People with tall windows and glass doors want them cleaned without a ladder and without leaning out. They need a corded two-pad window cleaning robot with a mist sprayer. It clings to a vertical pane, wets the glass and wipes it with two round turning pads as it travels.

It must stay on the glass if the mains fails, until someone comes. It must notice the edge of a frameless pane. The user steers it with a 38 kHz infrared remote control, from either side of the glass, and changes the washable cloths without tools. Spilt water must not collect inside.

The adapter and the safety rope are existing accessories.

| Item | Target or limit |
|---|---|
| Volume | 60,000 a year |
| Factory cost, without accessories | at most US$45 |
| Length x width x height off the glass | at most 330 x 165 x 95 mm |
| Mass without water | at most 1.2 kg |
| Rated input | 24 V DC, 72 W |
| Adapter | 24 V, 3.75 A, barrel plug 5.5 x 2.1 mm |
| Turning load on each pad, for short times | 2 N m |
| Grip on wet vertical glass, mains off, water full | at least 1.5 times the weight, for 15 minutes |
| Water carried | at least 50 ml |
| Safety rope | 4 mm |
| Air temperature | 0 to 40 °C |

# The design

## What keeps it on the glass

At the limits the robot weighs 1.25 kg with water, or 12.3 N. A grip of 1.5 times that, at an assumed friction of 0.5 on wet glass, needs 37 N of pull with the mains off. Suction gives it. Each cloth is pressed on by a ring from 50 to 67.5 mm radius, so the vacuum acts out to about 59 mm: 0.022 m² for two pads. That asks for 1.7 kPa.

A 64 mm impeller at 16,500 rpm has a tip speed of 55 m/s, and half of ρu² is 1.8 kPa, or 40 N. On the mains it runs at 20,000 rpm: 2.7 kPa and 59 N. Both are estimates to be tested.

The pads are 148 mm across and 149 mm apart. Pads of 164 mm would fit the limits, but wiping torque grows with the cube of size. At 148 mm it is 29.5 N x 0.7 x 0.059 m = 1.2 N m; at 164 mm it would be 1.7 N m, above what the drive below can give continuously.

## Main choices

| Choice | Taken | Rejected, and why |
|---|---|---|
| Suction | one central fan for both pads | A fan for each pad: the second motor alone adds 110 g and brings 1,085 g to 1,195 g, before its impeller and housing |
| Pad motor | lying flat, with a worm | Standing on the gear case: it would reach Z = 71 mm and take the room of the tank and main board |
| Step control | brushed motors and a gyroscope | Brushless motors with encoders: more parts on two axes, against the cost aim |
| Mist | piezo mesh disc, fed by gravity | Pump and nozzle: another motor, more mass and cost |

The fan motor stands in the middle and ends at Z = 78 mm. It sets the height of the hump, 82.4 mm. Air passes cloth, wheel spokes, two chassis ports and a plenum to the impeller, cools the motor and leaves through slots in the waist.

## Turning a pad with a small motor

A size 370 motor gives 10 mN m at 7,200 rpm, and its driver limits it to 15 mN m. A one-start worm turns a 57-tooth wheel; on the same pin a 10-tooth pinion turns a 56-tooth gear. The ratio is 57 x 5.6 = 319, which gives 23 rpm.

| Pad axis | Needed | Given |
|---|---|---|
| Continuous | 1.3 N m, with 0.05 for the seal | 0.010 x 319 x 0.5 = 1.6 N m |
| Short | 2.05 N m | 0.015 x 319 x 0.5 = 2.4 N m |
| Spur teeth at 2.4 N m | 2.4 / 0.0224 = 107 N, about 70 MPa at the pinion's roots | hardened sintered steel; acetal would fail |
| Worm wheel teeth | 26 N, about 20 MPa | acetal, 5 mm wide |
| Shaft at its drilled flats | about 150 MPa shear | drawn steel |
| Worm thrust, both ways | 26 N | 683 ball bearing between shoulder and clip |

These stresses leave out notches and the reversal at every step, so fatigue has still to be worked out. The output shaft runs in two 686 bearings, 16.5 mm apart between centres. A steel hub spreads its torque into the plastic wheel.

There is no brake. At a worm friction of 0.09 about 14% of a load gets back through the worm, so 2 N m reaches the motor as less than 1 mN m. Brush friction should hold that; it is to be tested.

## Water above a gear case

The tank lies over the lower gear case and drops beside it into a sump. Its volume is about 28 ml in the flat part, 17 ml in the sump and 12 ml in the clear dome that shows the level in the face. A 7 mm bore tube leads to the mesh disc; the spigots' bores of about 5 mm let air rise past the water. The disc sits in silicone, and only a narrow bead behind it is squeezed, by 0.4 mm. The nozzle points along the pane, 34.5 mm off it; if tests show that too little mist reaches the glass, it must be tilted towards it. A slot at the chassis' lower end drains spills.

## Staying up without mains

Four lithium polymer cells hold 14.8 V x 0.65 Ah = 9.6 Wh. Fan power falls with the cube of speed, so 50 W becomes 28 W; with 1 W for the electronics the charge lasts about 20 minutes. The pads stop and the fan runs on. A buzzer calls someone; once the pack is empty, only the rope holds the robot. A vacuum sensor tapped into the upper wheel's room reports a lost edge.

## Materials and processes at 60,000 a year

| Pieces | Material | Process, and what it asks |
|---|---|---|
| Shell, face cover, chassis, vent walls, button, wheels, cloth rings, duct lid, fan housing, atomiser holder and retainer | ABS | injection moulded; draft, walls near 2 mm, slides for the nozzle's mouth and the wheel's neck |
| Gear cases and lids | PA6-GF30 | moulded; one core forms all seats of a piece |
| Impeller and shroud | PA6-GF30 | moulded, welded, balanced |
| Output gear, idler pinion, wheel hub | sintered steel | pressed; straight sections |
| Output shaft, worm | steel 11SMnPb30 | turned; shaft nickel plated, worm hardened and polished |
| Worm wheel | acetal | moulded, then hobbed at the worm's lead angle |
| Tank and lid | copolyester | moulded, ultrasonically welded |
| Window, lenses | PC | moulded |
| Rim band | TPU | moulded |
| Fill plug, atomiser seat; wheel seal | silicone; EPDM | compression moulded |
| Motor plate | galvanised steel DX51D | stamped |
| Gaskets, battery pads; motor cushion | foam; EPDM | die cut |
| Cloths | microfibre fabric | cut, gathered, sewn to elastic |
| Boards | FR4 | etched, populated, varnished |

Motors, bearings, pins, clips, O-rings, battery, mesh disc, tubes, socket, switch, sensors, plugs and screws are bought.

## Wires, assembly and service

No lead crosses a turning joint. The supply lead runs along the side opposite the battery, through two clips. It and the indicator lead have slack, so the finished top can lie beside the chassis while they are plugged in.

Each drive is built and greased in its case, then screwed to the chassis. Duct lid, fan, seals, wheels, main board, band, tank and battery follow. The top closes with eight screws from below, and the cloth rings snap on last. For service the rings come off first, since they cover those screws.

## Check against the brief

| Target | Verdict |
|---|---|
| Volume | not shown: the main pieces are moulded, pressed or turned, which suits it, but cycle times and cavities have to be worked out |
| Cost | not costed, which must be done before release; brushed motors, one fan, sintered gears and the lack of encoders serve it |
| Size | met: 297 x 148 x 82.4 mm |
| Mass | 1,085 g estimated; to be weighed |
| 24 V, 72 W | not shown: about 72 W at rated load (fan 50, pads 19, sprayer 1.5, electronics 1); charging would make it about 77 W and both pads at their limit 81 W, so the controller must measure the supply current, for which the circuit has no sensor yet, and slow the fan to keep to 24 x 3.0 = 72 W, at worst to 72 - 36 = 36 W for the fan, which still pulls 59 x (36 / 50)^(2/3) = 47 N |
| Adapter | 5.5 x 2.1 socket fits; until the fan has slowed, about 86 W of its 90 W with the fan at its rating and all else at its limit; at its peak of 30 mN m the fan alone would take about 50 x 30 / 20 = 75 W, and all together 111 W, so its driver must cap the current; the fan's short peaks are to be tested |
| 2 N m a pad | to be tested: 2.4 N m by the sums above, for short times only and at an assumed worm friction |
| Grip, mains off | 40 x 0.5 / 11.2 N = 1.8 times; friction and vacuum to be tested |
| 15 minutes | about 20 with a new battery, at the speed set for robot and cord together; to be tested, also aged and at 0 °C |
| Water | about 57 ml of room, but only about 51 ml below the plug's air groove on the pane; to be tested |
| Rope | 4 mm passes the 5.5 mm eye; the jerk of a fall is to be tested |
| 0 to 40 °C | to be tested |
| Edges | to be tested |
| Remote from both sides | one receiver behind the face, one looking through the chassis; to be tested |
| Cloths without tools | six snap lugs a ring; removal force to be tested |
| Spilt water | drain slot at the lower end; to be tested |

Weak spots:
- One fan serves both pads, so a leak at one weakens the other. So the controller reverses the pads at the first fall in vacuum below what the fan's speed of the moment gives, while both still hold; that threshold has to be found at a frameless edge.
- While stepping, the standing pad resists only about 29.5 x 0.5 x 0.059 = 0.9 N m, so the other must spin and the swing must be gentle. With the robot level, its weight turns it about that pad with up to 11.2 x 0.0745 = 0.8 N m, and with the fan slowed to 47 N the pad resists only 0.7 N m. So the fan's least pull while stepping must be worked out and held, and charging and the pads' current cut instead where that would pass 72 W.
- A hanging cord takes some of the grip. With the mains off and the fan at 16,000 rpm, 1.5 times would leave it only 38 x 0.5 / 1.5 - 11.2 = 1.5 N, so the controller must hold 16,500 rpm, which isn't in the model yet. That costs about two minutes and leaves 40 x 0.5 / 1.5 - 11.2 = 2.1 N, or 4.8 m of cord at an assumed 45 g a metre. With the electronics that is 29 W, which takes the full 2 A of the battery's line at 14.5 V and 29 / 12 = 2.4 A when the pack is nearly empty. So before release the battery's PH plug must give way to an XH one for 3 A, and the line's transistor must bear as much. The adapter's cord has still to be weighed; with a heavier one the grip falls below 1.5 times.
- About 5 ml of water lies below the outlet, so only about 51 - 5 = 46 ml can be sprayed. If the buyer's 50 ml means sprayed water, the outlet must move down; the buyer has still to be asked.

design.py (build123d, millimetres) builds the pieces and their assembly, and ends with product, the parts list, where each made piece names the folder of its shop programs. Its other words: bodies: what moves as one, the first standing still; joins: how the copies of a body hold; joints: a tree, each at 0 in the pose drawn; holds_by: the pair that keeps a setting, or hand, or load; stops: copies that meet at the end of a range; couples: gears, screws, belts and cables; cables: drawn only; order: each copy with the way it comes from, and how far; show: about six seconds of the product at work; stands: false if it is held, hung or bolted down; mounted: what a wall, door or bench holds; yearly: how many are made in a year; spec: the ratings, loads, sizes and flows of such a product; drives: what moves each axis. Part 1 of 3:

FILE: design.py
"""Two-pad window cleaning robot with a mist sprayer.

Pieces are drawn with X across the body, Y along it toward the button and Z away from the glass.
The assembly hangs upright on a pane.
"""
from functools import cache
from math import acos, asin, atan2, copysign, cos, degrees, hypot, pi, radians, sin, sqrt, tan

from build123d import *


WALL, THIN, DRAFT, SLIGHT_DRAFT = 2.0, 1.6, 1.0, 0.6
PRESS = 0.03  # interference in a moulded or sintered seat
LEAD_IN, LAND = 0.4, 0.15  # chamfer at a seat's mouth, and the flat that ends it in a sintered piece
RIDGE_TIP, LID_RIDGE, LID_FILM, BLADE_RIDGE, BLADE_FILM = 0.1, 0.4, 0.12, 0.6, 0.23  # energy directors, and the films that they melt to
BOSS_D, PILOT_D, PILOT_L, CLEAR_D, EAR_D = 6.0, 2.3, 10.0, 3.2, 7.6  # for 2.9 tapping screws
SMALL_BOSS_D, SMALL_PILOT_D, SMALL_CLEAR_D = 4.8, 1.75, 2.4  # for 2.2 tapping screws
CASE_PILOT_HOLE, TANK_PILOT_HOLE = 2.5, 1.9  # wider pilots in glass-filled and in clear plastic

# Pads
PAD_Y, PAD_R, PAD_H, CLOTH_T, HEM_R = 74.5, 74.0, 13.0, 3.0, 58.0
PADS = [(0, PAD_Y), (0, -PAD_Y)]
WHEEL_R, WHEEL_Z, WHEEL_TOP, FLANGE_R, SPOKE_TOP = 50.0, 3.6, 15.1, 52.5, 12.9
SPOKES, WHEEL_RIBS, RING_RIBS = 12, (21, 35), 24
SPOKE_T, SPOKE_FILLET = 2.4, 0.8  # a spoke's thickness at the hub, and the radius where it meets hub and ribs
BEAD_Z, BEAD_H, FINGER_W, FINGER_T, SLIT_W = 5.2, 0.8, 10.0, 1.15, 3.0  # spring fingers in the wheel's rim
LUG_W, LUG_Z, LUG_CATCH, KEY_W, KEY_TOP, RING_GAP = 8.0, 6.1, 0.45, 3.0, 8.0, 0.25
LUG_ANGLES, KEY_ANGLES = range(15, 360, 60), range(45, 360, 60)  # between the spokes
RING_BORE, RING_TOP, NECK_R = WHEEL_R + RING_GAP, SPOKE_TOP, WHEEL_R - BEAD_H
NECK = [(WHEEL_R, BEAD_Z), (NECK_R, BEAD_Z + BEAD_H), (NECK_R, SPOKE_TOP)]  # the wheel's rim above its bead
HUB_AF, HUB_Z, HUB_H, HUB_SCREW_Z, WASHER_T = 12.0, 8.0, 6.0, 6.2, 0.5
SEAL_IN, SEAL_OUT, SEAL_FOOT, SEAL_LIP, SEAL_BEND = 44.0, 50.5, (2.0, 1.3), 0.85, 0.4  # lip seal: radii, foot, lip and its preload
ELASTIC_T, HEM_Z = 1.5, PAD_H - 0.4

# Body: half widths and heights of an outline with round ends
END_Y = 72.0
CHASSIS_R, CHASSIS_Z, BAND_Z, SHELL_Z, BAND_R = 69.0, 17.5, 23.5, 28.0, 70.0
FLOOR_Z, BAND_CREST = CHASSIS_Z + WALL, BAND_Z + 0.8
RIM_R, LEDGE_Z, CREASE_R, CREASE_Z = 68.8, 35.8, 56.6, 53.5
SHELL_OUTSIDE = [(RIM_R, SHELL_Z), (67, 35.3), (64, LEDGE_Z), (CREASE_R, CREASE_Z), (38, 80)]
SHELL_INSIDE = [(RIM_R - WALL, SHELL_Z), (65.4, 33.5), (62.6, 34), (54.8, 52.6), (35.6, 80)]
GRIP_Y, GRIP_Z, GRIP_FLAT, GRIP_RAMP, GRIP_BLEND = 52.5, 58.0, 42.0, 22, 4.0
EYE_Y, EYE_D, EYE_NOTCH = 131.5, 5.5, 9.0  # for a 4 mm safety rope
EYE_FLOOR = LEDGE_Z - 0.6
EYE_TOP = EYE_FLOOR - WALL - 0.1  # of the rope's tube
ROPE_W, ROPE_Z, ROPE_BEND = 5.0, CHASSIS_Z + 4, 3.0  # the groove that leads the rope from its tube to the rim, clear of the pad
DRAIN_Y, DRAIN_L, DRAIN_W = -136.5, 10.0, 2.4
NOZZLE_ANGLE, NOZZLE_Z, NOZZLE_BOSS_D, NOZZLE_MOUTH, NOZZLE_D = 46, 34.5, 21.0, 10.0, 7.0
HOOD_FROM, HOOD_TOP_R, FUNNEL = 50.0, 65.5, (62.0, 66.0, 70.5)  # from the lower end's centre: the funnel's root, throat and lip
HOOD_FOOT_R, HOOD_TOP, HOOD_BLEND = BAND_R - 0.3, NOZZLE_Z + NOZZLE_BOSS_D / 2 + 1, 1.5

# Face: a crown between two hollow flanks, waisted in plan
FACE_Z, CROWN_R, FLANK_R, CROWN_ANGLE, SKIRT, FACE_EDGE = 82.4, 115.0, 190.0, 22.5, 4.4, 0.8
BEVEL_Z, BEVEL_ANGLE, LOBE_R, LOBE_Y, WAIST = 54.0, 25, 54.6, 72.3, 46.2
GATE_Y = 125.9
INNER_LOBE_R, INNER_WAIST = 48.3, 31.3
DECK_HOLE_R, DECK_HOLE_Y, FAN_WELL, PANEL_WELL = 42.0, 39.5, 26.0, 30.0  # openings under the face
SLOTS, SLOT_PITCH, SLOT_W, SLOT_Z = 19, 4.6, 1.7, 59.5
VENT_X, VENT_R = 31.2, 200.0
VENT_T, VENT_TABS, VENT_TAB_W, VENT_RIB_Y = 2.4, (-20, 20), 8.0, 36.0
LAMP_Y, LAMP_PITCH, LAMP_D = 87.5, 11.2, 4.6
LAMPS = [(k * LAMP_PITCH, LAMP_Y) for k in (-1, 0, 1)]
WINDOW_Y, WINDOW_L, WINDOW_W = 71.3, 42.0, 18.5
BUTTON_Y, BUTTON_D, BUTTON_TRAVEL = 49.4, 15.0, 0.3
BUTTON_PROUD, BUTTON_RING = 0.6, (3.8, 4.6)
BUTTON_STOP, BUTTON_PLAY, BUTTON_FLANGE_D, LENS_FLANGE_R = 64.0, 0.35, 17.4, 3.2  # flanges behind the face
BUTTON_FLANGE_Z = BUTTON_STOP - BUTTON_PLAY - 1.2
BUTTON_KEY_W, BUTTON_KEY_H = 2.0, 3.0  # one key holds the slanted top in line with the face
SOCKET_Y, SOCKET_D, SOCKET_FLAT, SOCKET_Z, SOCKET_RECESS = -103.0, 8.0, 3.6, 58.8, 16.0  # M8 x 0.75 barrel socket
SOCKET_LUGS, SOCKET_L, SOCKET_THREAD, SOCKET_BORE, NUT_H = [(0, -2.5), (0, 2.5)], 12.0, 7.0, 6.4, 2.5  # lugs and length
GAUGE, GAUGE_L, GAUGE_W = (-21.5, -79.0), 70.0, 20.5
PLUG_Y, PLUG_L, PLUG_W, PLUG_T, TAB_W, TAB_END = -62.0, 33.0, 17.5, 1.5, 9.0, -38.5
FILLER_L, FILLER_W, FILLER_DEPTH, STOPPER_GRIP, STOPPER_TIP, STOPPER_RAMP = 24.0, 11.0, 2.8, 0.35, 10.4, 30

# Pad drive, about its output axis
SPUR_M, PINION_TEETH, GEAR_TEETH, SHIFT, SPUR_ADDENDUM, BACKLASH, ROOT_FILLET = 0.8, 10, 56, 0.42, 0.9, 0.16, 0.35
WORM_M, WHEEL_TEETH, WORM_D, PRESSURE_ANGLE = 0.6, 57, 5.4, 20
LEAD_ANGLE = degrees(asin(WORM_M / WORM_D))  # of the one-start worm, and the helix angle of its wheel; both are right-handed
AXIAL_M = WORM_M / cos(radians(LEAD_ANGLE))
WORM_LEAD, WORM_WHEEL_R, IDLER_ANGLE = pi * AXIAL_M, AXIAL_M * WHEEL_TEETH / 2, 140
SPUR_CENTRES = SPUR_M * (PINION_TEETH + GEAR_TEETH) / 2
IDLER = (SPUR_CENTRES * cos(radians(IDLER_ANGLE)), SPUR_CENTRES * sin(radians(IDLER_ANGLE)))
WORM_X, WORM_Y, WORM_Z = IDLER[0] - WORM_WHEEL_R - WORM_D / 2, 0.5, 33.0
WORM_HUB_D, WORM_HUB_L, WORM_NECK_D, WORM_THREAD, WORM_SHOULDER, WORM_L = 5.0, 9.0, 3.8, (12.5, 20.5), 27.0, 31.8
WORM_BORE, WORM_BORE_L, WORM_DRILL, KNURL_D = 2.0, 7.0, 1.5, 2.04  # the motor's knurled 2 mm shaft stops on the bore's step
THRUST_BORE, THRUST_D, THRUST_W, THRUST_WALL, JOURNAL_D = 3.0, 7.0, 3.0, 1.4, 3.005  # 683 on a k5 journal: it takes the worm's thrust both ways
THRUST_Y = WORM_Y + WORM_SHOULDER
WORM_CLIP_D, WORM_CLIP_W, WORM_CLIP_AT = 1.9, 0.55, WORM_SHOULDER + THRUST_W  # DIN 6799 1.9
WORM_TIP, WORM_ROOT = WORM_D / 2 + WORM_M, WORM_D / 2 - 1.25 * WORM_M
WORM_GAP = WORM_LEAD / 2 - 2 * 1.25 * WORM_M * tan(radians(PRESSURE_ANGLE))  # width of the groove's floor
WORM_GROOVE = IDLER[1] - WORM_Y + WORM_LEAD / 2  # where the groove passes the +X side
GEAR_Z, GEAR_W, GEAR_WEB, GEAR_POCKET, GEAR_HOLES, GEAR_HOLE_D = 23.0, 6.0, 2.5, (7.0, 17.5), 6, 7.0
PINION_Z, PINION_W, WORM_WHEEL_W, DOWEL_D, DOWEL_L, DOWEL_Z = 22.5, 11.5, 5.0, 3.0, 20.0, FLOOR_Z
WORM_WHEEL_Z = WORM_Z - WORM_WHEEL_W / 2
PINION_BORE, PINION_ROD_D = 3.04, 2.85  # ground after hardening, and as pressed; the oil-filled pinion runs on its hardened pin
BEARING_BORE, BEARING_D, BEARING_W, BEARING_Z = 6.0, 13.0, 5.0, (16.5, 33.0)  # 686
SHAFT_Z, SHAFT_TOP, SHAFT_D, COLLAR_D, COLLAR = HUB_Z + 0.3, 37.6, 6.002, 8.0, (21.5, 33.0)  # it ends inside the hub; the journals are 6 m5 once plated
HUB_FLAT, GEAR_FLAT, CLIP_GROOVE_D, CLIP_GROOVE_W, TAP_L = 2.3, 3.2, 6.0, 0.8, 5.0  # DIN 6799 6
HUB_BORE_FLAT = HUB_FLAT + 0.05
CLIP_Z = GEAR_Z + GEAR_W + 0.15
CASE_R, IDLER_CASE_R, LID_TOP, CASE_PILOT_D, CASE_PILOT_Z = 25.4, 20.5, 40.0, 17.0, 15.0
CASE_MOUNTS, CASE_SCREWS = [(18.5, -22.5), (-50.5, 13), (-1, 32.5)], [(-19, -22.5), (-30, 39), (-57.6, -11)]
CASE_MIDDLE, CASE_FLOOR = (-15, 5), FLOOR_Z + WALL
MOTOR_D, MOTOR_L, MOTOR_Y, MOTOR_BOSS_D, MOTOR_HOLES = 24.4, 30.8, -3.0, 6.4, 17.0  # size 370
MOTOR_LUGS, MOTOR_LUG_L, ROTOR_D = [(-9, 0), (9, 0)], 3.0, 15.0
PLATE_W, PLATE_T, PLATE_BELOW, PLATE_ABOVE = 27.0, 1.0, 11.4, 4.9
PLATE_HOLES = [(-MOTOR_HOLES / 2, 0), (MOTOR_HOLES / 2, 0)]
SADDLE_L, SADDLE_R, MOTOR_FLOAT = 14.0, MOTOR_D / 2 + 1.9, 0.4  # the motor finds its place along the saddle from the worm's bearing
CUSHION, CUSHION_T, CUSHION_SQUEEZE = (8.0, 9.0, 1.0), 2.0, 0.4  # width, length, corner radius; it holds the motor down in the saddle
CUSHION_Y, CUSHION_Z = MOTOR_Y - SADDLE_L / 2, WORM_Z + MOTOR_D / 2 - CUSHION_SQUEEZE

# Suction fan
DUCT_R, DUCT_Y, DUCT_TOP, GASKET_T, DUCT_LID_Z = 40.0, 7.5, 28.0, 2.0, 29.4
DUCT_SCREWS = [(x, y) for x in (-37, 37) for y in (-33, 33)]
GASKET_IN, GASKET_OUT = DUCT_R - 3.2, DUCT_R + 0.8
HOUSING_Z, HOUSING_TOP, INLET_R, EXHAUSTS = DUCT_LID_Z + WALL, 51.5, 13.0, 6
IMPELLER_R, SHROUD_Z, SHROUD_T, BLADE_H, BLADES, BACK_T = 32.0, 35.0, 1.2, 7.0, 7, 1.5
BLADE_T, CAMBER = 1.3, [(INLET_R + 1.5, 0), (23, -38), (IMPELLER_R - 0.7, -66)]  # radius and angle along a backward-curved blade
BLADE_Z = SHROUD_Z + SHROUD_T
BACK_Z = BLADE_Z + BLADE_H
HUB_END = BLADE_Z + 1
SPACER_D, SPACER_L, GROMMET_D, GROMMET_HOLE, GROMMET_FLANGE = 4.5, 5.0, 9.5, 6.5, 1.75  # the screws clamp steel spacers, which stand in rubber grommets
FAN_Z = HOUSING_TOP + (SPACER_L - WALL) / 2
FAN_D, FAN_L, FAN_PILOT_D, FAN_HOLE_R, FAN_SHAFT_D, FAN_SHOULDER_D = 36.0, 25.0, 12.0, 12.5, 3.175, 5.0
FAN_LEAD_ANGLE, FAN_LEAD_Z, FAN_THREAD_L = 35, 3.0, 5.0
FAN_KNURL_D, IMPELLER_BORE, IMPELLER_PIN_D = 3.2, FAN_SHAFT_D - PRESS, 2.9  # the bore is moulded small, then reamed
FAN_SCREWS = [(FAN_HOLE_R * cos(radians(a)), FAN_HOLE_R * sin(radians(a))) for a in (90, 210, 330)]

# Tank and sprayer; the sprayer's sizes run outward along the nozzle's axis
TANK_R, TANK_Y, TANK_X, TANK_BAY, TANK_Z, TANK_TOP, SUMP_Z = 51.0, -42.5, -8.5, (14.0, -92.0), 40.5, 50.0, 21.0
TANK_CORNER, TANK_SCREWS = 4.0, [(-45, -38), (-4, -117)]
SUMP_FACE, HOLDER_AT, HOLDER_T, RETAINER_T, SPRAYER_SCREW = 38.0, 51.5, 4.0, 1.6, 11.8
SPRAYER_SCREWS = [(-SPRAYER_SCREW, 0), (SPRAYER_SCREW, 0)]
DISC_AT, SNOUT_END, SNOUT_D, SNOUT_BORE = HOLDER_AT + HOLDER_T, 64.7, 11.4, 6.4
SNOUT_FACE = Plane.XY.offset(SNOUT_END - DISC_AT).rotated((-degrees(atan2(HOOD_FOOT_R - HOOD_TOP_R, HOOD_TOP - SHELL_Z)), 0, 0))  # parallel to the hood
NOZZLE_GASKET = (6.6, 12.6, 2.0)  # bore, diameter, thickness
HOLDER_D, SEAT_D, SEAT_BORE, SEAT_T, SEAT_POCKET = 21.4, 18.4, 11.0, 2.9, 2.5
SEAT_BEAD_R, SEAT_BEAD_H, SEAT_BEAD_ROOT, SEAT_BEAD_TIP = 7.4, 0.9, 1.2, 0.4  # the sealing bead on the seat's back, behind the disc's rim
DISC_D, DISC_T, DISC_LEADS, DISC_RECESS = 16.0, 0.8, [(x, -5.6) for x in (-4, 4)], (14.4, 0.5)
SPIGOT_D, SPIGOT_BORE, HOSE_D, HOSE_BORE = 7.7, 5.2, 9.0, 7.0  # wide enough for air to rise past the water
BARB_D, BARB_BORE, BARB_L, TUBE_D, TUBE_BORE = 3.0, 1.2, 5.5, 4.5, 2.5  # the vacuum line

# Electrics
BOARD_T, BOARD_CORNER, MAIN_Z, PANEL_Z, SWITCH_H = 1.6, 1.5, 43.0, 51.4, 5.0
MAIN_TOP, PANEL_TOP = MAIN_Z + BOARD_T, PANEL_Z + BOARD_T
MAIN_LEFT, MAIN_FRONT = -23.0, 50.0
MAIN_OUTLINE = [(MAIN_LEFT, MAIN_FRONT), (52, MAIN_FRONT), (52, 84), (38, 109), (-6, 109), (-6, 119.5), (-18, 119.5), (MAIN_LEFT, 109)]
MAIN_SCREWS = [(47, 70), (33, 103), (-12, 115)]
PANEL_OUTLINE = [(-18, 41), (27, 41), (27, 61), (18, 70), (18, 99), (-18, 99)]
PANEL_SCREWS = [(-13.5, 56), (13.5, 56), (0, 95)]
BATTERY_X, BATTERY_Z, BATTERY, FOAM_T, FOAM_GAP = -49.5, 21.6, (16.0, 62.0, 24.0), 3.0, 2.1
BATTERY_RIBS, CRADLE_H = (-15, 15), 12.0
FOAM_SIZE = (BATTERY[0] - 3, BATTERY[1] - 10, 2.0)  # width, length, corner radius
RECEIVER, RECEIVER_SIZE, RECEIVER_LENS = (56.0, 0.0), (8.0, 10.0, 5.0), 4.8
CLIP_X, CLIP_YS, CLIP_TOP, CLIP_SLOT = 47.0, (-16, 16), 46.0, 4.4
SENSOR, SENSOR_SIZE, SENSOR_H = (38.0, 73.5), (7.0, 7.0, 3.5), 9.5  # XGZP6859D, under the board, over a tap into the upper wheel's room
JST = {"PH": (2.0, 3.9, 4.5, 6.0), "XH": (2.5, 4.9, 5.8, 7.0), "VH": (3.96, 3.9, 8.5, 11.0)}  # pitch, width of the ends, thickness, depth
PIN_ROW = {"PH": 6.25, "XH": 9.2, "VH": 13.4}  # from a lying header's mouth to its pins
PLUG_PROUD, PLUG_GRIP = 2.0, 0.03
# Each plug: series, ways, middle of the mouth, the way that the mouth faces (None: up)
PLUGS = {"supply": ("VH", 2, (46.5, MAIN_FRONT - 4), -90), "fan": ("XH", 4, (35, MAIN_FRONT), -90),
         "lower motor": ("PH", 2, (24, MAIN_FRONT), -90), "receiver": ("PH", 3, (15.5, MAIN_FRONT), -90),
         "sprayer": ("PH", 2, (-9, MAIN_FRONT), -90), "battery": ("PH", 3, (-17.5, MAIN_FRONT), -90),
         "upper motor": ("PH", 2, (MAIN_LEFT, 70), 180), "indicator": ("PH", 7, (31, 77), None), "panel": ("PH", 7, (22.5, 51), None)}

# Fixings of the shell and the face
TOWER_R, TOWER_D, GUSSET_R, GUSSET_ANGLES = 58.5, 9.6, 56.0, (-90, -65, -40, -11, 11, 40, 65, 90)
SHELL_SCREWS = [(i * x, j * y) for x, y in [(TOWER_R, 37.5), (TOWER_R * sin(radians(22)), END_Y + TOWER_R * cos(radians(22)))]
                for i in (-1, 1) for j in (-1, 1)]
DECK_SCREWS = [(x, y) for x in (-24, 24) for y in (-33, 33)]
WELL_SCREWS, WELL_Z = [(0, 116), (11, -115)], 49.0
SCREW_L, LONG_SCREW_L = 9.5, 13.0

BASE = (Align.CENTER, Align.CENTER, Align.MIN)
CUT, KEEP = Mode.SUBTRACT, Mode.INTERSECT
ORIGIN = [(0, 0)]
NOZZLE = Plane((0, -END_Y, NOZZLE_Z), x_dir=(cos(radians(NOZZLE_ANGLE)), -sin(radians(NOZZLE_ANGLE)), 0),
               z_dir=(-sin(radians(NOZZLE_ANGLE)), -cos(radians(NOZZLE_ANGLE)), 0))


# ---------------------------------------------------------------- features that many pieces share

def peg(places, d, z0, z1, draft=DRAFT, mode=Mode.ADD, on=Plane.XY):
    """Pins or holes, d across at z0 and narrowing toward z1."""
    height = abs(z1 - z0)
    with Locations(*[on.location * Location((x, y, z0), (0 if z1 > z0 else 180, 0, 0)) for x, y in places]):
        if draft:
            Cone(d / 2, d / 2 - height * tan(radians(draft)), height, align=BASE, mode=mode)
        else:
            Cylinder(d / 2, height, align=BASE, mode=mode)


def hole(places, d, z0, z1, on=Plane.XY):
    peg(places, d, z0, z1, 0, CUT, on)


def pilots(places, d, z0, z1, on=Plane.XY):
    """Drafted holes for tapping screws."""
    peg(places, d + 0.05, z0, z1, SLIGHT_DRAFT, CUT, on)


def lead_in(places, d, z, inward, size=LEAD_IN):
    """Chamfers at the mouths of bores that run up (1) or down (-1) from z."""
    peg(places, d + 2 * size, z, z + inward * size, 45, CUT)


def prism(outline, z0, z1, draft=DRAFT, mode=Mode.ADD):
    """An outline at z0, extruded to z1 and narrowing on the way."""
    for face in outline.faces():
        face = face if face.normal_at().Z * (z1 - z0) > 0 else -face
        extrude(face.moved(Pos(Z=z0)), abs(z1 - z0), taper=draft, mode=mode)


def sintered_bore(outline, z0, z1):
    """A bore with a lead-in at each end; outline(grown) gives its section."""
    prism(outline(0), z0, z1, 0, CUT)
    for z, inward in ((z0, 1), (z1, -1)):
        prism(outline(LEAD_IN + LAND), z, z + inward * LEAD_IN, 45, CUT)


def taper(rows, mode=Mode.ADD):
    """A body through rows of (outline, height)."""
    loft([outline.face().moved(Pos(Z=z)) for outline, z in rows], ruled=True, mode=mode)


def rectangle(x0, x1, y0, y1, radius=0.0):
    with BuildSketch() as sketch, Locations(((x0 + x1) / 2, (y0 + y1) / 2)):
        if radius:
            RectangleRounded(abs(x1 - x0), abs(y1 - y0), radius)
        else:
            Rectangle(abs(x1 - x0), abs(y1 - y0))
    return sketch.sketch


def oblong(at, length, width, angle=90):
    with BuildSketch() as sketch, Locations(at):
        SlotOverall(length, width, rotation=angle)
    return sketch.sketch


def link(a, b, width):
    """An oblong between two centres."""
    (xa, ya), (xb, yb) = a, b
    return oblong(((xa + xb) / 2, (ya + yb) / 2), hypot(xb - xa, yb - ya) + width, width, degrees(atan2(yb - ya, xb - xa)))


def section(points, plane=Plane.XZ):
    with BuildSketch(plane) as sketch:
        Polygon(*points, align=None)
    return sketch.sketch


def ring(places, inner, outer, z0, z1, mode=Mode.ADD):
    """Ring ribs between two radii, drafted from z0 toward z1."""
    lean = abs(z1 - z0) * tan(radians(DRAFT))
    rib = section([(inner, z0), (outer, z0), (outer - lean, z1), (inner + lean, z1)])
    for x, y in places:
        revolve(rib.moved(Pos(x, y)), Axis((x, y, 0), (0, 0, 1)), mode=mode)


def oval(rows, centres=END_Y, mode=Mode.ADD):
    """A body with round ends through rows of (half width, height)."""
    taper([(oblong((0, 0), 2 * (centres + r), 2 * r), z) for r, z in rows], mode)


def waist_radius(lobe, centre, waist):
    return (waist ** 2 + centre ** 2 - lobe ** 2) / (2 * (lobe - waist))


def hourglass(lobe, centre, waist):
    """Two round lobes, joined by hollow arcs."""
    radius = waist_radius(lobe, centre, waist)
    x, y = (waist + radius) * lobe / (lobe + radius), centre * radius / (lobe + radius)
    with BuildSketch() as sketch:
        with BuildLine():
            for s in (1, -1):
                ThreePointArc((s * x, -s * y), (s * waist, 0), (s * x, s * y))
                ThreePointArc((s * x, s * y), (0, s * (centre + lobe)), (-s * x, s * y))
        make_face()
    return sketch.sketch


def face_height(y, depth=0.0):
    """Height of the face at y, or of the surface that lies depth under it."""
    turn, y = radians(CROWN_ANGLE), abs(y)
    if y <= (CROWN_R - depth) * sin(turn):
        return FACE_Z - CROWN_R + sqrt((CROWN_R - depth) ** 2 - y ** 2)
    span = CROWN_R + FLANK_R
    return FACE_Z - CROWN_R + span * cos(turn) - sqrt((FLANK_R + depth) ** 2 - (span * sin(turn) - y) ** 2)


@cache
def under_face(depth):
    """All that lies more than depth under the face."""
    knee, end = (CROWN_R - depth) * sin(radians(CROWN_ANGLE)), 180
    spot = lambda y: (y, face_height(y, depth))
    with BuildPart() as solid:
        with BuildSketch(Plane.YZ):
            with BuildLine():
                for a, b in [(-end, -knee), (-knee, knee), (knee, end)]:
                    ThreePointArc(spot(a), spot((a + b) / 2), spot(b))
                Polyline(spot(end), (end, -20), (-end, -20), spot(-end))
            make_face()
        extrude(amount=120, both=True)
    return solid.part


@cache
def layer(outer, inner):
    """What lies between two depths under the face."""
    with BuildPart() as solid:
        add(under_face(outer))
        add(under_face(inner), mode=CUT)
    return solid.part


def inlay(outline, outer, inner, draft=0.0):
    """An outline's share of the layer between two depths under the face."""
    with BuildPart() as solid:
        prism(outline, BEVEL_Z - 4, FACE_Z + 4, draft)
        add(layer(outer, inner), mode=KEEP)
    return solid.part


def circle(at, d):
    with BuildSketch() as sketch, Locations(at):
        Circle(d / 2)
    return sketch.sketch


def flatted(d, flat, at=(0, 0)):
    """A circle with a flat on its +X side."""
    with BuildSketch() as sketch, Locations(at):
        Circle(d / 2)
        with Locations((flat + d / 2, 0)):
            Rectangle(d, d, mode=CUT)
    return sketch.sketch


# ---------------------------------------------------------------- shell and face

@cache
def grip(grown):
    """The scoop across the waist that forms both grips, grown by a wall's thickness."""
    floor, run, fall = GRIP_Z - grown, CREASE_R - GRIP_FLAT, GRIP_Z - CREASE_Z
    radius = (run ** 2 + fall ** 2) / (2 * fall) - grown
    spot = lambda side, a: (side * (GRIP_FLAT + radius * sin(radians(a))), floor - radius * (1 - cos(radians(a))))
    reach = lambda z: GRIP_Y + grown / cos(radians(GRIP_RAMP)) + (z - GRIP_Z) * tan(radians(GRIP_RAMP))
    with BuildPart() as scoop:
        with BuildSketch(Plane.XZ):
            with BuildLine():
                for side in (1, -1):
                    ThreePointArc(spot(side, 0), spot(side, 25), spot(side, 50))
                Line(spot(1, 0), spot(-1, 0))
                Polyline(spot(1, 50), (75, spot(1, 50)[1]), (75, 90), (-75, 90), (-75, spot(1, 50)[1]), spot(-1, 50))
            make_face()
        extrude(amount=80, both=True)
        extrude(section([(-reach(40), 40), (reach(40), 40), (reach(90), 90), (-reach(90), 90)], Plane.YZ), 80, both=True, mode=KEEP)
        corners = [e for e in scoop.edges() if abs(e.center().Y) > 40 and abs(e.center().X) < 60 and e.center().Z < GRIP_Z + 1]
        fillet(corners, GRIP_BLEND + grown)
    return scoop.part


def nozzle_hood(inset):
    """The bulge in the rim that covers the sprayer."""
    radius = NOZZLE_BOSS_D / 2 - inset
    with BuildPart() as hood:
        with BuildSketch(NOZZLE.offset(HOOD_FROM)):
            with BuildLine():
                foot, side = radius + 0.25, (radius * cos(radians(2)), radius * sin(radians(2)))
                ThreePointArc(side, (0, radius), (-side[0], side[1]))
                Polyline((-side[0], side[1]), (-foot, SHELL_Z - NOZZLE_Z), (foot, SHELL_Z - NOZZLE_Z), side)
            make_face()
        extrude(amount=25)
        oval([(HOOD_FOOT_R - inset, SHELL_Z), (HOOD_TOP_R - inset, HOOD_TOP)], mode=KEEP)
        if not inset:
            fillet([e for e in hood.edges() if e.center().Z > SHELL_Z + 1 and min(NOZZLE.to_local_coords(e @ t).Z for t in (0, 1)) > 60], HOOD_BLEND)
    return hood.part


def nozzle_mouth(reach):
    """The funnel through the hood, carried on outward to reach."""
    throat, lip, (root_at, throat_at, lip_at) = NOZZLE_D / 2, NOZZLE_MOUTH / 2 + 1, FUNNEL
    profile = [(0, root_at), (throat - 0.1, root_at), (throat, throat_at), (lip, lip_at), (lip + (reach - lip_at) * tan(radians(DRAFT)), reach), (0, reach)]
    with BuildPart() as funnel:
        revolve(section(profile).moved(NOZZLE.location), Axis(NOZZLE.origin, NOZZLE.z_dir))
    return funnel.part


@cache
def shell_room():
    with BuildPart() as room:
        oval(SHELL_INSIDE)
        add(nozzle_hood(WALL))
        add(under_face(SKIRT + WALL), mode=KEEP)
        add(grip(WALL), mode=CUT)
        prism(link((0, EYE_Y), (0, EYE_Y + 20), EYE_NOTCH + 2 * WALL), FACE_Z - 20, EYE_FLOOR - WALL, mode=CUT)
        peg(WELL_SCREWS, BOSS_D + 2 * WALL + 0.2, WELL_Z + 10, WELL_Z - WALL, mode=CUT)
    return room.part


def deck_openings():
    """The openings under the face's lobes, with a lug left for each well."""
    low, high = WELL_Z + 2, FACE_Z - 8
    with BuildPart() as openings:
        peg(PADS, 2 * DECK_HOLE_R, high, low)
        prism(rectangle(-50, 50, -DECK_HOLE_Y, DECK_HOLE_Y), low, high, mode=CUT)
        prism(oblong(GAUGE, GAUGE_L + 3, GAUGE_W + 3), high, low)
        prism(rectangle(-PANEL_WELL, PANEL_WELL, DECK_HOLE_Y - 1, PAD_Y, 3), high, low)
        for x, y in WELL_SCREWS:
            prism(link((x, y), (1.2 * x, 1.2 * y), BOSS_D + 2 * WALL + 3), low, high, mode=CUT)
    return openings.part


def vent_arc(outer, inner, y0, y1):
    """A strip on the +X side, between two distances behind the vent wall's face."""
    with BuildSketch() as strip:
        with Locations((VENT_X + VENT_R, 0)):
            Circle(VENT_R + inner)
            Circle(VENT_R + outer, mode=CUT)
        add(rectangle(0, 70, y0, y1), mode=KEEP)
    return strip.sketch


def make_shell():
    with BuildPart() as shell:
        oval(SHELL_OUTSIDE)
        add(nozzle_hood(0))
        fillet([e for e in shell.edges(Select.NEW) if e.center().Z > SHELL_Z + 0.1], HOOD_BLEND)
        add(under_face(SKIRT), mode=KEEP)
        add(grip(0), mode=CUT)
        prism(link((0, EYE_Y), (0, EYE_Y + 20), EYE_NOTCH), FACE_Z - 20, EYE_FLOOR, mode=CUT)
        add(shell_room(), mode=CUT)
        add(shell_bosses())
        hole([(0, EYE_Y)], EYE_D, LEDGE_Z, SHELL_Z)
        add(nozzle_mouth(75), mode=CUT)
        # Openings for the fan motor, the indicator board and the tank
        prism(rectangle(-FAN_WELL, FAN_WELL, -FAN_WELL, FAN_WELL, 8), GRIP_Z + 1, GRIP_Z - WALL - 1, mode=CUT)
        add(deck_openings(), mode=CUT)
        # Fixings of the face and the vent walls
        peg(WELL_SCREWS, BOSS_D + 0.6, WELL_Z + 10, WELL_Z, mode=CUT)
        hole(WELL_SCREWS, CLEAR_D, WELL_Z, WELL_Z - WALL)
        hole(DECK_SCREWS, CLEAR_D, GRIP_Z, GRIP_Z - WALL)
        for turn in (0, 180):
            prism(vent_arc(VENT_T + 0.15, VENT_T + 1.55, -VENT_RIB_Y, VENT_RIB_Y).rotate(Axis.Z, turn), GRIP_Z, SLOT_Z, 0)
        for y in VENT_TABS:
            slot = vent_arc(-0.15, VENT_T + 0.15, y - VENT_TAB_W / 2 - 0.2, y + VENT_TAB_W / 2 + 0.2)
            for turn in (0, 180):
                prism(slot.rotate(Axis.Z, turn), GRIP_Z, GRIP_Z - WALL, 0, CUT)
        pilots(SHELL_SCREWS, PILOT_D, SHELL_Z, SHELL_Z + 14)
    return shell.part


def shell_bosses():
    """Screw bosses, and two ribs that hold the battery down."""
    with BuildPart() as bosses:
        peg(SHELL_SCREWS, BOSS_D - 0.2, SHELL_Z, GRIP_Z, -SLIGHT_DRAFT)
        for y in BATTERY_RIBS:
            prism(rectangle(-CHASSIS_R, BATTERY_X + 7, y - 0.7, y + 0.7), GRIP_Z, BATTERY_Z + BATTERY[2] + FOAM_GAP, SLIGHT_DRAFT)
        add(shell_room(), mode=KEEP)
    return bosses.part


@cache
def cover_room():
    with BuildPart() as room:
        prism(hourglass(INNER_LOBE_R + 0.3, PAD_Y, INNER_WAIST + 0.3), BEVEL_Z - 1, FACE_Z, SLIGHT_DRAFT)
        add(under_face(WALL), mode=KEEP)
    return room.part


def cover_bosses():
    """Bosses, the button's guide and ribs behind the vent walls."""
    with BuildPart() as bosses:
        peg(DECK_SCREWS, BOSS_D - 0.2, GRIP_Z, FACE_Z, -SLIGHT_DRAFT)
        peg(WELL_SCREWS, BOSS_D - 0.2, WELL_Z, FACE_Z, -SLIGHT_DRAFT)
        peg(PANEL_SCREWS, SMALL_BOSS_D - 0.2, PANEL_TOP, FACE_Z, -SLIGHT_DRAFT)
        peg([(0, SOCKET_Y)], SOCKET_RECESS + 3, SOCKET_Z - WALL, FACE_Z, -DRAFT)
        peg([(0, BUTTON_Y)], BUTTON_D + 3, BUTTON_STOP, FACE_Z, -SLIGHT_DRAFT)
        add(under_face(WALL / 2), mode=KEEP)
        for turn in (0, 180):
            add(inlay(vent_arc(VENT_T + 0.15, VENT_T + 1.45, -VENT_RIB_Y, VENT_RIB_Y).rotate(Axis.Z, turn), WALL / 2, WALL + 1.6))
    return bosses.part


def button_key(width, reach):
    return rectangle(-reach, 0.6 - BUTTON_D / 2, BUTTON_Y - width / 2, BUTTON_Y + width / 2)


def make_face_cover():
    with BuildPart() as cover:
        prism(hourglass(LOBE_R, LOBE_Y, WAIST), BEVEL_Z, FACE_Z + 1, BEVEL_ANGLE)
        add(layer(0, SKIRT), mode=KEEP)
        fillet([e for e in cover.edges() if e.geom_type != GeomType.LINE and all(abs(p.Z - face_height(p.Y)) < 0.01 for p in (e @ 0, e @ 1))], FACE_EDGE)
        add(cover_room(), mode=CUT)
        add(cover_bosses())
        hole(LAMPS, LAMP_D, PANEL_Z, FACE_Z)
        prism(oblong((0, WINDOW_Y), WINDOW_L + 0.3, WINDOW_W + 0.3, 0), BUTTON_STOP - 5, FACE_Z, 0, CUT)
        prism(oblong(GAUGE, GAUGE_L + 0.8, GAUGE_W + 0.8), SOCKET_Z - WALL, FACE_Z, 0, CUT)
        peg([(0, BUTTON_Y)], BUTTON_D + 0.6, BUTTON_STOP, FACE_Z, SLIGHT_DRAFT, CUT)
        lead_in([(0, BUTTON_Y)], BUTTON_D + 0.6, BUTTON_STOP, 1, 0.3)
        prism(button_key(BUTTON_KEY_W + 0.4, BUTTON_D), BUTTON_STOP, BUTTON_STOP + BUTTON_KEY_H + 0.4, mode=CUT)  # keyway
        hole([(0, SOCKET_Y)], SOCKET_RECESS, SOCKET_Z, FACE_Z)
        prism(flatted(SOCKET_D + 0.2, SOCKET_FLAT + 0.1, (0, SOCKET_Y)), SOCKET_Z, SOCKET_Z - WALL, 0, CUT)
        for places, d, z in [(DECK_SCREWS, PILOT_D, GRIP_Z), (WELL_SCREWS, PILOT_D, WELL_Z), (PANEL_SCREWS, SMALL_PILOT_D, PANEL_Z)]:
            for x, y in places:
                pilots([(x, y)], d, z, face_height(abs(y) + d / 2, THIN))
        prism(rectangle(-10, 10, GATE_Y, GATE_Y + 2), BEVEL_Z, FACE_Z, 0, CUT)  # a land for the gate
    return cover.part


def make_vent_wall():
    with BuildPart() as vent:
        prism(vent_arc(0, VENT_T, -60, 60), GRIP_Z, FACE_Z, 0)
        add(under_face(WALL + 0.25), mode=KEEP)
        add(grip(-0.1).moved(Pos(Z=-0.3)), mode=KEEP)
        for y in VENT_TABS:
            prism(vent_arc(0, VENT_T, y - VENT_TAB_W / 2, y + VENT_TAB_W / 2), GRIP_Z, GRIP_Z - WALL, 0)
        with BuildSketch(Plane.YZ):
            for k in range(SLOTS):
                y = (k - (SLOTS - 1) / 2) * SLOT_PITCH
                top = face_height(abs(y) + 1, WALL + 1.6)
                add(oblong((y, (SLOT_Z + top) / 2), top - SLOT_Z, SLOT_W))
        extrude(amount=70, mode=CUT)
    return vent.part


def make_rim_band():
    inside = RIM_R - WALL
    with BuildPart() as band:
        oval([(BAND_R - 0.6, BAND_Z), (BAND_R, BAND_CREST), (BAND_R - 0.1, SHELL_Z - 0.6), (BAND_R - 0.6, SHELL_Z)])
        # Tongues that enter the chassis and the shell
        oval([(inside - 0.3, BAND_Z - 2), (inside + 0.1, BAND_Z)])
        oval([(inside - 0.1, SHELL_Z), (inside - 0.6, SHELL_Z + 1.5)])
        oval([(inside - 1.4, BAND_Z - 2), (inside - 1.5, BAND_CREST), (inside - 1.4, SHELL_Z + 1.5)], mode=CUT)
        # The tongues stop at the rope's groove and at the sprayer
        prism(rectangle(-ROPE_W - 0.2, ROPE_W + 0.2, EYE_Y, EYE_Y + 15), BAND_Z - 2, BAND_Z, mode=CUT)
        gap = rectangle(-NOZZLE_GASKET[1] / 2, NOZZLE_GASKET[1] / 2, -BAND_R - 2, -HOOD_FROM)
        prism(gap.rotate(Axis.Z, -NOZZLE_ANGLE).moved(Pos(0, -END_Y)), SHELL_Z + 1.5, SHELL_Z, mode=CUT)
    return band.part


def make_receiver_window():
    with BuildPart() as window:
        add(inlay(oblong((0, WINDOW_Y), WINDOW_L, WINDOW_W, 0), 0, WALL))
        add(inlay(oblong((0, WINDOW_Y), WINDOW_L + 4, WINDOW_W + 3, 0), WALL, WALL + 1.1))  # flange
        add(inlay(oblong((0, WINDOW_Y), WINDOW_L - 3, WINDOW_W - 3, 0), THIN, WALL + 2), mode=CUT)
    return window.part


LENS_SEAT = face_height(LAMP_Y + LENS_FLANGE_R, WALL)


def make_lamp_lens():
    radius, top, seat, flange = LAMP_D / 2 + 0.04, face_height(LAMP_Y), LENS_SEAT, LENS_FLANGE_R
    foot = PANEL_TOP + 0.25  # a skirt stands round the lamp, and the board keeps the lens in
    with BuildPart() as lens:
        with BuildSketch(Plane.XZ):
            with BuildLine():
                Polyline((0, top + 0.9), (0, seat - 1), (1.7, seat - 1), (1.9, foot), (flange - 0.15, foot), (flange, seat), (radius, seat), (radius, top))
                TangentArc((0, top + 0.9), (radius, top), tangent=(1, 0))
            make_face()
        revolve(axis=Axis.Z)
    return lens.part


def make_button():
    at = [(0, BUTTON_Y)]
    with BuildPart() as button:
        peg(at, BUTTON_D + 0.2, BUTTON_STOP - BUTTON_PLAY, FACE_Z, SLIGHT_DRAFT)
        add(under_face(-BUTTON_PROUD), mode=KEEP)
        peg(at, BUTTON_FLANGE_D, BUTTON_FLANGE_Z, BUTTON_STOP - BUTTON_PLAY, 0)  # flange
        key, shoulder = button_key(BUTTON_KEY_W, BUTTON_FLANGE_D / 2 - 0.1), BUTTON_STOP + BUTTON_KEY_H - 1
        taper([(key, BUTTON_STOP - BUTTON_PLAY), (button_key(BUTTON_KEY_W - 0.1, BUTTON_FLANGE_D / 2 - 0.15), shoulder),
               (button_key(BUTTON_KEY_W - 0.9, BUTTON_FLANGE_D / 2 - 0.55), shoulder + 1 - BUTTON_PLAY)])
        add(button_room(), mode=CUT)
        add(button_stem())
        with BuildSketch() as mark:
            with Locations(*at):
                Circle(BUTTON_RING[1])
                Circle(BUTTON_RING[0], mode=CUT)
        add(inlay(mark.sketch, -1, -0.35), mode=CUT)
    return button.part


def button_stem():
    with BuildPart() as stem:
        for angle in (0, 90):
            prism(oblong((0, BUTTON_Y), 5, 1.1, angle), PANEL_TOP + SWITCH_H, FACE_Z, -SLIGHT_DRAFT)
        add(under_face(0.4), mode=KEEP)
    return stem.part


def button_room():
    with BuildPart() as room:
        peg([(0, BUTTON_Y)], BUTTON_D - 2.6, BUTTON_FLANGE_Z, FACE_Z, SLIGHT_DRAFT)
        add(under_face(1), mode=KEEP)
    return room.part


def filler(rows, mode=Mode.ADD):
    """An upright body through rows of (width, depth), each a copy of the filler's outline that lies parallel to the face."""
    (y0, z0), (y1, z1) = [(y, face_height(y)) for y in (PLUG_Y - FILLER_L / 3, PLUG_Y + FILLER_L / 3)]
    slope = atan2(z1 - z0, y1 - y0)
    straight = (FILLER_L - FILLER_W) / cos(slope)
    loft([oblong((0, 0), straight + width, width).face().moved(Location((GAUGE[0], PLUG_Y, (z0 + z1) / 2 - depth), (degrees(slope), 0, 0)))
          for width, depth in rows], ruled=True, mode=mode)

def make_fill_plug():
    x, cap_end = GAUGE[0], PLUG_Y + PLUG_L / 2
    stopper, bead, crest = FILLER_W + 2 * STOPPER_GRIP, FILLER_W + 4 * STOPPER_GRIP, FILLER_DEPTH + 0.7
    tip = crest + (bead - STOPPER_TIP) / 2 / tan(radians(STOPPER_RAMP))
    with BuildSketch() as tab:
        add(rectangle(x - TAB_W / 2, x + TAB_W / 2, cap_end - TAB_W / 2, TAB_END - TAB_W / 2))
        add(circle((x, TAB_END - TAB_W / 2), TAB_W))
    with BuildPart() as plug:
        add(inlay(oblong((x, PLUG_Y), PLUG_L, PLUG_W), -PLUG_T, 0))
        add(inlay(tab.sketch, -PLUG_T - 0.6, -0.3))
        # Hollow stopper with a tapered tip, a bead behind the filler's neck, and a groove that lets air into the tank
        filler([(stopper, -0.6), (stopper, FILLER_DEPTH + 0.05), (bead, FILLER_DEPTH + 0.2), (bead, crest), (STOPPER_TIP, tip)])
        filler([(FILLER_W - 3.6, 0.5), (FILLER_W - 3.2, tip + 0.5)], CUT)
        add(inlay(rectangle(x - 0.5, x + 0.5, PLUG_Y + FILLER_L / 2 - 0.7, cap_end + 1), -0.3, tip + 1), mode=CUT)
    return plug.part


# ---------------------------------------------------------------- pads

def make_cloth():
    edge, hem = PAD_H / 2, HEM_Z
    bend = PAD_R - edge
    with BuildPart() as cloth:
        with BuildSketch(Plane.XZ):
            with BuildLine():
                Polyline((bend, 0), (0, 0), (0, CLOTH_T), (bend, CLOTH_T))
                ThreePointArc((bend, CLOTH_T), (PAD_R - CLOTH_T, edge), (bend, PAD_H - CLOTH_T))
                Polyline((bend, PAD_H - CLOTH_T), (HEM_R, PAD_H - CLOTH_T), (HEM_R, hem), (HEM_R + 4, hem), (bend, PAD_H))
                ThreePointArc((bend, PAD_H), (PAD_R, edge), (bend, 0))
            make_face()
        revolve(axis=Axis.Z)
    return cloth.part


def make_cloth_ring():
    rim, edge, deck = PAD_R - CLOTH_T, PAD_H / 2, CLOTH_T + THIN
    bend, top = PAD_R - edge, PAD_H - CLOTH_T
    with BuildPart() as part:
        with BuildSketch(Plane.XZ):
            with BuildLine():
                Polyline((bend + 1, top - 0.15), (bend + 1.1, deck), (FLANGE_R, deck), (FLANGE_R - 0.2, RING_TOP), (RING_BORE + 0.5, RING_TOP),
                         (RING_BORE + 0.1, RING_TOP - 0.5), (RING_BORE, LUG_Z), (RING_BORE + 0.1, CLOTH_T), (bend, CLOTH_T))
                RadiusArc((bend, CLOTH_T), (rim, edge), CLOTH_T - edge)
                RadiusArc((rim, edge), (bend + 1, top - 0.15), CLOTH_T - edge)
            make_face()
        revolve(axis=Axis.Z)
        for k in range(RING_RIBS):
            prism(rectangle(FLANGE_R - 1, bend + 2, -0.6, 0.6).rotate(Axis.Z, 360 * (k + 0.5) / RING_RIBS), deck, top - 0.6)
        # Lugs that snap behind the beads of the wheel's fingers, and keys that take its torque
        tip, root, sweep_angle = WHEEL_R - LUG_CATCH, RING_BORE + 0.5, degrees(LUG_W / WHEEL_R)
        heel = BEAD_Z + LUG_CATCH + 0.15
        lug = section([(root, heel - (root - tip)), (tip, heel), (tip, LUG_Z + 0.2), (root, LUG_Z + 2.6)])
        for angle in LUG_ANGLES:
            revolve(lug.rotate(Axis.Z, angle - sweep_angle / 2), Axis.Z, sweep_angle)
        for angle in KEY_ANGLES:
            for end in (CLOTH_T, KEY_TOP):
                prism(rectangle(NECK_R - FINGER_T, root, -KEY_W / 2, KEY_W / 2).rotate(Axis.Z, angle), LUG_Z, end)
    return part.part


def make_wheel():
    inside, hub_d = NECK_R - FINGER_T, HUB_AF + 5.6
    with BuildPart() as wheel:
        revolve(section([(inside + 0.1, WHEEL_Z), (WHEEL_R - 0.7, WHEEL_Z), (WHEEL_R - 0.02, WHEEL_Z + 1.2), *NECK, (FLANGE_R, SPOKE_TOP),
                         (FLANGE_R, WHEEL_TOP), (SEAL_IN - 1, WHEEL_TOP), (SEAL_IN - 1, SPOKE_TOP), (inside, SPOKE_TOP)]), Axis.Z)
        root, tip = HUB_AF / 2 + 1, inside + 0.6
        spoke = section([(root, -SPOKE_T / 2), (tip, -THIN / 2), (tip, THIN / 2), (root, SPOKE_T / 2)], Plane.XY)
        for k in range(SPOKES):
            prism(spoke.rotate(Axis.Z, 360 * k / SPOKES), SPOKE_TOP, WHEEL_Z)
        for radius in WHEEL_RIBS:
            ring(ORIGIN, radius - 0.7, radius + 0.7, SPOKE_TOP, WHEEL_Z)
        peg(ORIGIN, hub_d, SPOKE_TOP, WHEEL_Z)
        # The torque reverses at every step: the spokes' corners are rounded, and a web hoops the hexagon and carries the torque to the first rib
        fillet([e for e in wheel.edges() if abs((e @ 0).Z - (e @ 1).Z) > WALL and hypot(e.center().X, e.center().Y) < SEAL_IN - 2], SPOKE_FILLET)
        peg(ORIGIN, 2 * WHEEL_RIBS[0], SPOKE_TOP, SPOKE_TOP - WALL)
        peg(ORIGIN, hub_d - 2 * WALL - 0.4, WHEEL_Z, HUB_SCREW_Z, mode=CUT)
        prism(hexagon(HUB_AF + 0.35), SPOKE_TOP, HUB_Z, SLIGHT_DRAFT, CUT)
        prism(hexagon(HUB_AF + 0.35 + 2 * LEAD_IN), SPOKE_TOP, SPOKE_TOP - LEAD_IN - 0.1, 45, CUT)
        hole(ORIGIN, CLEAR_D, HUB_SCREW_Z, HUB_Z)
        # Slits free a finger at each of the ring's lugs, and a notch takes each key; the flange above them is unbroken and seals on the ring
        for angle in LUG_ANGLES:
            for side in (1, -1):
                slit = rectangle(inside - 1.5, WHEEL_R + 1, side * FINGER_W / 2, side * (FINGER_W / 2 + SLIT_W))
                prism(slit.rotate(Axis.Z, angle), WHEEL_Z, SPOKE_TOP, SLIGHT_DRAFT, CUT)
        for angle in KEY_ANGLES:
            prism(rectangle(inside - 1, WHEEL_R + 1, -KEY_W / 2 - 0.25, KEY_W / 2 + 0.25).rotate(Axis.Z, angle), WHEEL_Z, KEY_TOP + 0.3, mode=CUT)
    return wheel.part


def hexagon(across, angle=0):
    with BuildSketch() as sketch:
        RegularPolygon(across / 2, 6, major_radius=False, rotation=angle)
    return sketch.sketch


def hub_bore(grown=0.0):
    flat = HUB_BORE_FLAT + grown
    with BuildSketch() as bore:
        Circle(SHAFT_D / 2 + 0.05 + grown)
        Rectangle(2 * flat, 2 * SHAFT_D, mode=KEEP)
    return bore.sketch


def make_wheel_hub():
    with BuildPart() as hub:
        prism(hexagon(HUB_AF), HUB_Z, HUB_Z + HUB_H, 0)
        sintered_bore(hub_bore, HUB_Z, HUB_Z + HUB_H)
        # The flats run on through the lead-ins, since their ends bear on the shaft's shoulders
        for side in (1, -1):
            prism(rectangle(side * HUB_BORE_FLAT, side * COLLAR_D / 2, -SHAFT_D / 2, SHAFT_D / 2), HUB_Z, HUB_Z + HUB_H, 0)
    return hub.part


def make_wheel_seal():
    """A greased lip that lies on the wheel's flange with 0.5 N; the vacuum adds 1.5 N, so it drags with 0.05 N m. Drawn unbent."""
    (wide, high), tip = SEAL_FOOT, WHEEL_TOP - SEAL_BEND
    root = CHASSIS_Z - high
    with BuildPart() as seal:
        revolve(section([(SEAL_IN, CHASSIS_Z), (SEAL_IN, root), (SEAL_IN + wide / 2, root), (SEAL_OUT - 0.2, tip), (SEAL_OUT, tip + SEAL_LIP - 0.05),
                         (SEAL_IN + wide, root + SEAL_LIP - 0.25), (SEAL_IN + wide, CHASSIS_Z)]), Axis.Z)
    return seal.part


# ---------------------------------------------------------------- chassis

def on_drives(places):
    """Places about a drive's axis, for the upper and for the lower drive."""
    return [(s * x, s * (PAD_Y + y)) for s in (1, -1) for x, y in places]


def posts(places, top):
    """Screw posts on the chassis floor."""
    peg(places, BOSS_D - 0.2, top, FLOOR_Z, -SLIGHT_DRAFT)
    pilots(places, PILOT_D, top, max(FLOOR_Z, top - PILOT_L))


def air_port(side):
    """The opening between one wheel's room and the plenum."""
    with BuildSketch() as port:
        add(circle((0, side * PAD_Y), 2 * (SEAL_IN - 2.2)))
        add(oblong((0, 0), 2 * (DUCT_Y + DUCT_R - WALL - 0.5), 2 * (DUCT_R - WALL - 0.5)), mode=KEEP)
        fillet([v for v in port.vertices() if abs(v.X) > 10], 1.5)
    return port.sketch


def rope_groove():
    """The way of the rope from its tube to the rim, over a round bend."""
    knee, end, top = EYE_Y + EYE_D / 2 - 0.6, END_Y + CHASSIS_R + 1, ROPE_Z + ROPE_BEND + 1
    with BuildPart() as groove:
        with BuildSketch(Plane.YZ):
            with BuildLine():
                Polyline((knee, top), (EYE_Y, top), (EYE_Y, CHASSIS_Z), (end, CHASSIS_Z), (end, ROPE_Z), (knee + ROPE_BEND + 1, ROPE_Z))
                TangentArc((knee + ROPE_BEND + 1, ROPE_Z), (knee, top), tangent=(-1, 0))
            make_face()
        extrude(amount=ROPE_W, both=True)
        prism(rectangle(-ROPE_W / 2, ROPE_W / 2, EYE_Y - 1, end + 1), CHASSIS_Z, EYE_TOP, mode=KEEP)
    return groove.part


def make_chassis():
    inside, (wide, long, _) = CHASSIS_R - WALL, BATTERY
    with BuildPart() as chassis:
        oval([(CHASSIS_R - 1.4, CHASSIS_Z), (CHASSIS_R - 0.1, CHASSIS_Z + 1.3), (CHASSIS_R, BAND_Z)])
        oval([(inside - 0.8, FLOOR_Z), (inside - 0.1, FLOOR_Z + 0.7), (inside, BAND_Z)], mode=CUT)
        # Towers for the shell's screws, and the rope's tube
        peg(SHELL_SCREWS, TOWER_D + 0.4, FLOOR_Z, SHELL_Z)
        peg(SHELL_SCREWS, TOWER_D - 2.8, CHASSIS_Z, SHELL_Z - WALL, mode=CUT)
        hole(SHELL_SCREWS, CLEAR_D, SHELL_Z - WALL, SHELL_Z)
        peg([(0, EYE_Y)], EYE_D + 2 * WALL + 0.6, FLOOR_Z, EYE_TOP)
        for x in (-2.5, 2.5):
            prism(rectangle(x - 0.8, x + 0.8, EYE_Y - 17, EYE_Y - 3), FLOOR_Z, EYE_TOP - 1)
        prism(rectangle(-ROPE_W / 2 - WALL, ROPE_W / 2 + WALL, EYE_Y, END_Y + inside + 0.8), FLOOR_Z, BAND_Z)
        peg([(0, EYE_Y)], EYE_D + 0.5, CHASSIS_Z, EYE_TOP, mode=CUT)
        add(rope_groove(), mode=CUT)
        # A drain at the lower end, for what is spilt or condenses inside
        prism(oblong((0, DRAIN_Y), DRAIN_L, DRAIN_W, 0), CHASSIS_Z, FLOOR_Z, 0, CUT)
        # Plenum with its two ports
        oval([(DUCT_R + 0.15, FLOOR_Z), (DUCT_R, DUCT_TOP)], DUCT_Y)
        oval([(DUCT_R - WALL - 0.15, FLOOR_Z), (DUCT_R - WALL, DUCT_TOP)], DUCT_Y, CUT)
        for side in (1, -1):
            prism(air_port(side), CHASSIS_Z, FLOOR_Z, 0, CUT)
        # The vacuum sensor's tap
        peg([SENSOR], BARB_D + 0.2, FLOOR_Z, FLOOR_Z + BARB_L)
        hole([SENSOR], BARB_BORE, CHASSIS_Z, FLOOR_Z + BARB_L)
        # A collar and a guard for each wheel seal, and the seats of the gear cases with their O-rings
        for radius in (SEAL_IN - 1.4, SEAL_OUT + 0.6):
            ring(PADS, radius, radius + 1.3, CHASSIS_Z, CHASSIS_Z - 1.6)
        peg(PADS, CASE_PILOT_D + 6, CHASSIS_Z, CHASSIS_Z - 1.5)
        hole(PADS, CASE_PILOT_D + 0.35, CHASSIS_Z - 1.5, CHASSIS_Z)
        hole(PADS, CASE_PILOT_D + 2.4, CHASSIS_Z, FLOOR_Z)
        lead_in(PADS, CASE_PILOT_D + 2.4, FLOOR_Z, -1)
        # Stiffening ribs
        gusset = rectangle(-0.6, 0.6, GUSSET_R, inside + 0.4)
        for turn in (0, 180):
            for angle in GUSSET_ANGLES:
                prism(gusset.rotate(Axis.Z, angle).moved(Pos(0, END_Y)).rotate(Axis.Z, turn), FLOOR_Z, FLOOR_Z + 1.8)
        posts(on_drives(CASE_MOUNTS), WORM_Z - WALL)
        posts(DUCT_SCREWS, DUCT_LID_Z)
        posts(MAIN_SCREWS, MAIN_Z)
        posts(TANK_SCREWS, TANK_TOP - WALL)
        # Battery cradle, receiver pocket and wire clips
        for side in (1, -1):
            prism(rectangle(BATTERY_X - 5, BATTERY_X + 5, side * (long / 2 + 0.1), side * (long / 2 + 1.7)), FLOOR_Z, FLOOR_Z + CRADLE_H)
            prism(rectangle(BATTERY_X - wide / 2 - 1.7, BATTERY_X - wide / 2 - 0.1, side * 10, side * 24), FLOOR_Z, FLOOR_Z + CRADLE_H)
            prism(rectangle(BATTERY_X + wide / 2 + 0.1, BATTERY_X + wide / 2 + 1.7, side * 21, side * 28), FLOOR_Z, FLOOR_Z + 8)
        (x, y), (across, along, _) = RECEIVER, RECEIVER_SIZE
        prism(rectangle(x - across / 2 - 1.3, x + across / 2 + 1.3, y - along / 2 - 1.3, y + along / 2 + 1.3, 1), FLOOR_Z, FLOOR_Z + 2.8)
        prism(rectangle(x - across / 2 - 0.05, x + across / 2 + 0.05, y - along / 2 - 0.05, y + along / 2 + 0.05), FLOOR_Z, FLOOR_Z + 2.8, 0, CUT)
        hole([RECEIVER], RECEIVER_LENS + 0.4, CHASSIS_Z, FLOOR_Z)
        for y in CLIP_YS:
            prism(rectangle(CLIP_X - 4.8, CLIP_X + 4.8, y - 1, y + 1), FLOOR_Z, CLIP_TOP, SLIGHT_DRAFT)
            prism(rectangle(CLIP_X - CLIP_SLOT / 2, CLIP_X + CLIP_SLOT / 2, y - 3, y + 3), CLIP_TOP, CLIP_TOP - 8, mode=CUT)
    return chassis.part


# ---------------------------------------------------------------- pad drive

@cache
def gear(module, teeth, shift, phase, addendum=SPUR_ADDENDUM):
    """Involute teeth; one of them points at the angle phase."""
    alpha, pitch = radians(PRESSURE_ANGLE), module * teeth / 2
    base, tip, root = pitch * cos(alpha), pitch + module * (addendum + shift), pitch - module * (1.25 - shift)
    involute = lambda a: tan(a) - a
    half = lambda r: (pi / 2 + 2 * shift * tan(alpha)) / teeth - BACKLASH / 4 / pitch + involute(alpha) - involute(acos(min(base / r, 1)))
    spot = lambda k, r, side: (r * cos(radians(phase) + 2 * pi * k / teeth + side * half(r)), r * sin(radians(phase) + 2 * pi * k / teeth + side * half(r)))
    start = max(base, root)
    with BuildSketch() as outline:
        with BuildLine():
            for k in range(teeth):
                for side in (-1, 1):
                    ThreePointArc(*[spot(k, r, side) for r in (start, (start + tip) / 2, tip)])
                    if start > root:
                        Line(spot(k, root, side), spot(k, start, side))
                Line(spot(k, tip, -1), spot(k, tip, 1))
                Line(spot(k, root, 1), spot(k + 1, root, -1))
        make_face()
        fillet([v for v in outline.vertices() if hypot(v.X, v.Y) < root + 0.001], ROOT_FILLET * module)
    return outline.sketch


def gear_bore(grown=0.0):
    return flatted(COLLAR_D + 0.1 + 2 * grown, GEAR_FLAT + 0.05 + grown)


def gear_holes():
    with BuildSketch() as holes, PolarLocations(sum(GEAR_POCKET) / 2, GEAR_HOLES):
        Circle(GEAR_HOLE_D / 2)
    return holes.sketch


def output_teeth():
    return gear(SPUR_M, GEAR_TEETH, -SHIFT, IDLER_ANGLE + 180 / GEAR_TEETH)


def make_output_gear():
    top = GEAR_Z + GEAR_W
    with BuildPart() as part:
        prism(output_teeth(), GEAR_Z, top, 0)
        with BuildSketch(Plane.XY.offset(GEAR_Z)):
            Circle(GEAR_POCKET[1])
            Circle(GEAR_POCKET[0], mode=CUT)
        extrude(amount=GEAR_W - GEAR_WEB, mode=CUT)
        prism(gear_holes(), GEAR_Z, top, 0, CUT)
        sintered_bore(gear_bore, GEAR_Z, top)
    return part.part


def pinion_teeth():
    return gear(SPUR_M, PINION_TEETH, SHIFT, IDLER_ANGLE + 180)


def make_idler_pinion(bore=PINION_BORE):
    with BuildPart() as pinion:
        prism(pinion_teeth(), PINION_Z, PINION_Z + PINION_W, 0)
        sintered_bore(lambda grown: circle((0, 0), PINION_BORE + 2 * grown if grown else bore), PINION_Z, PINION_Z + PINION_W)
    return pinion.part
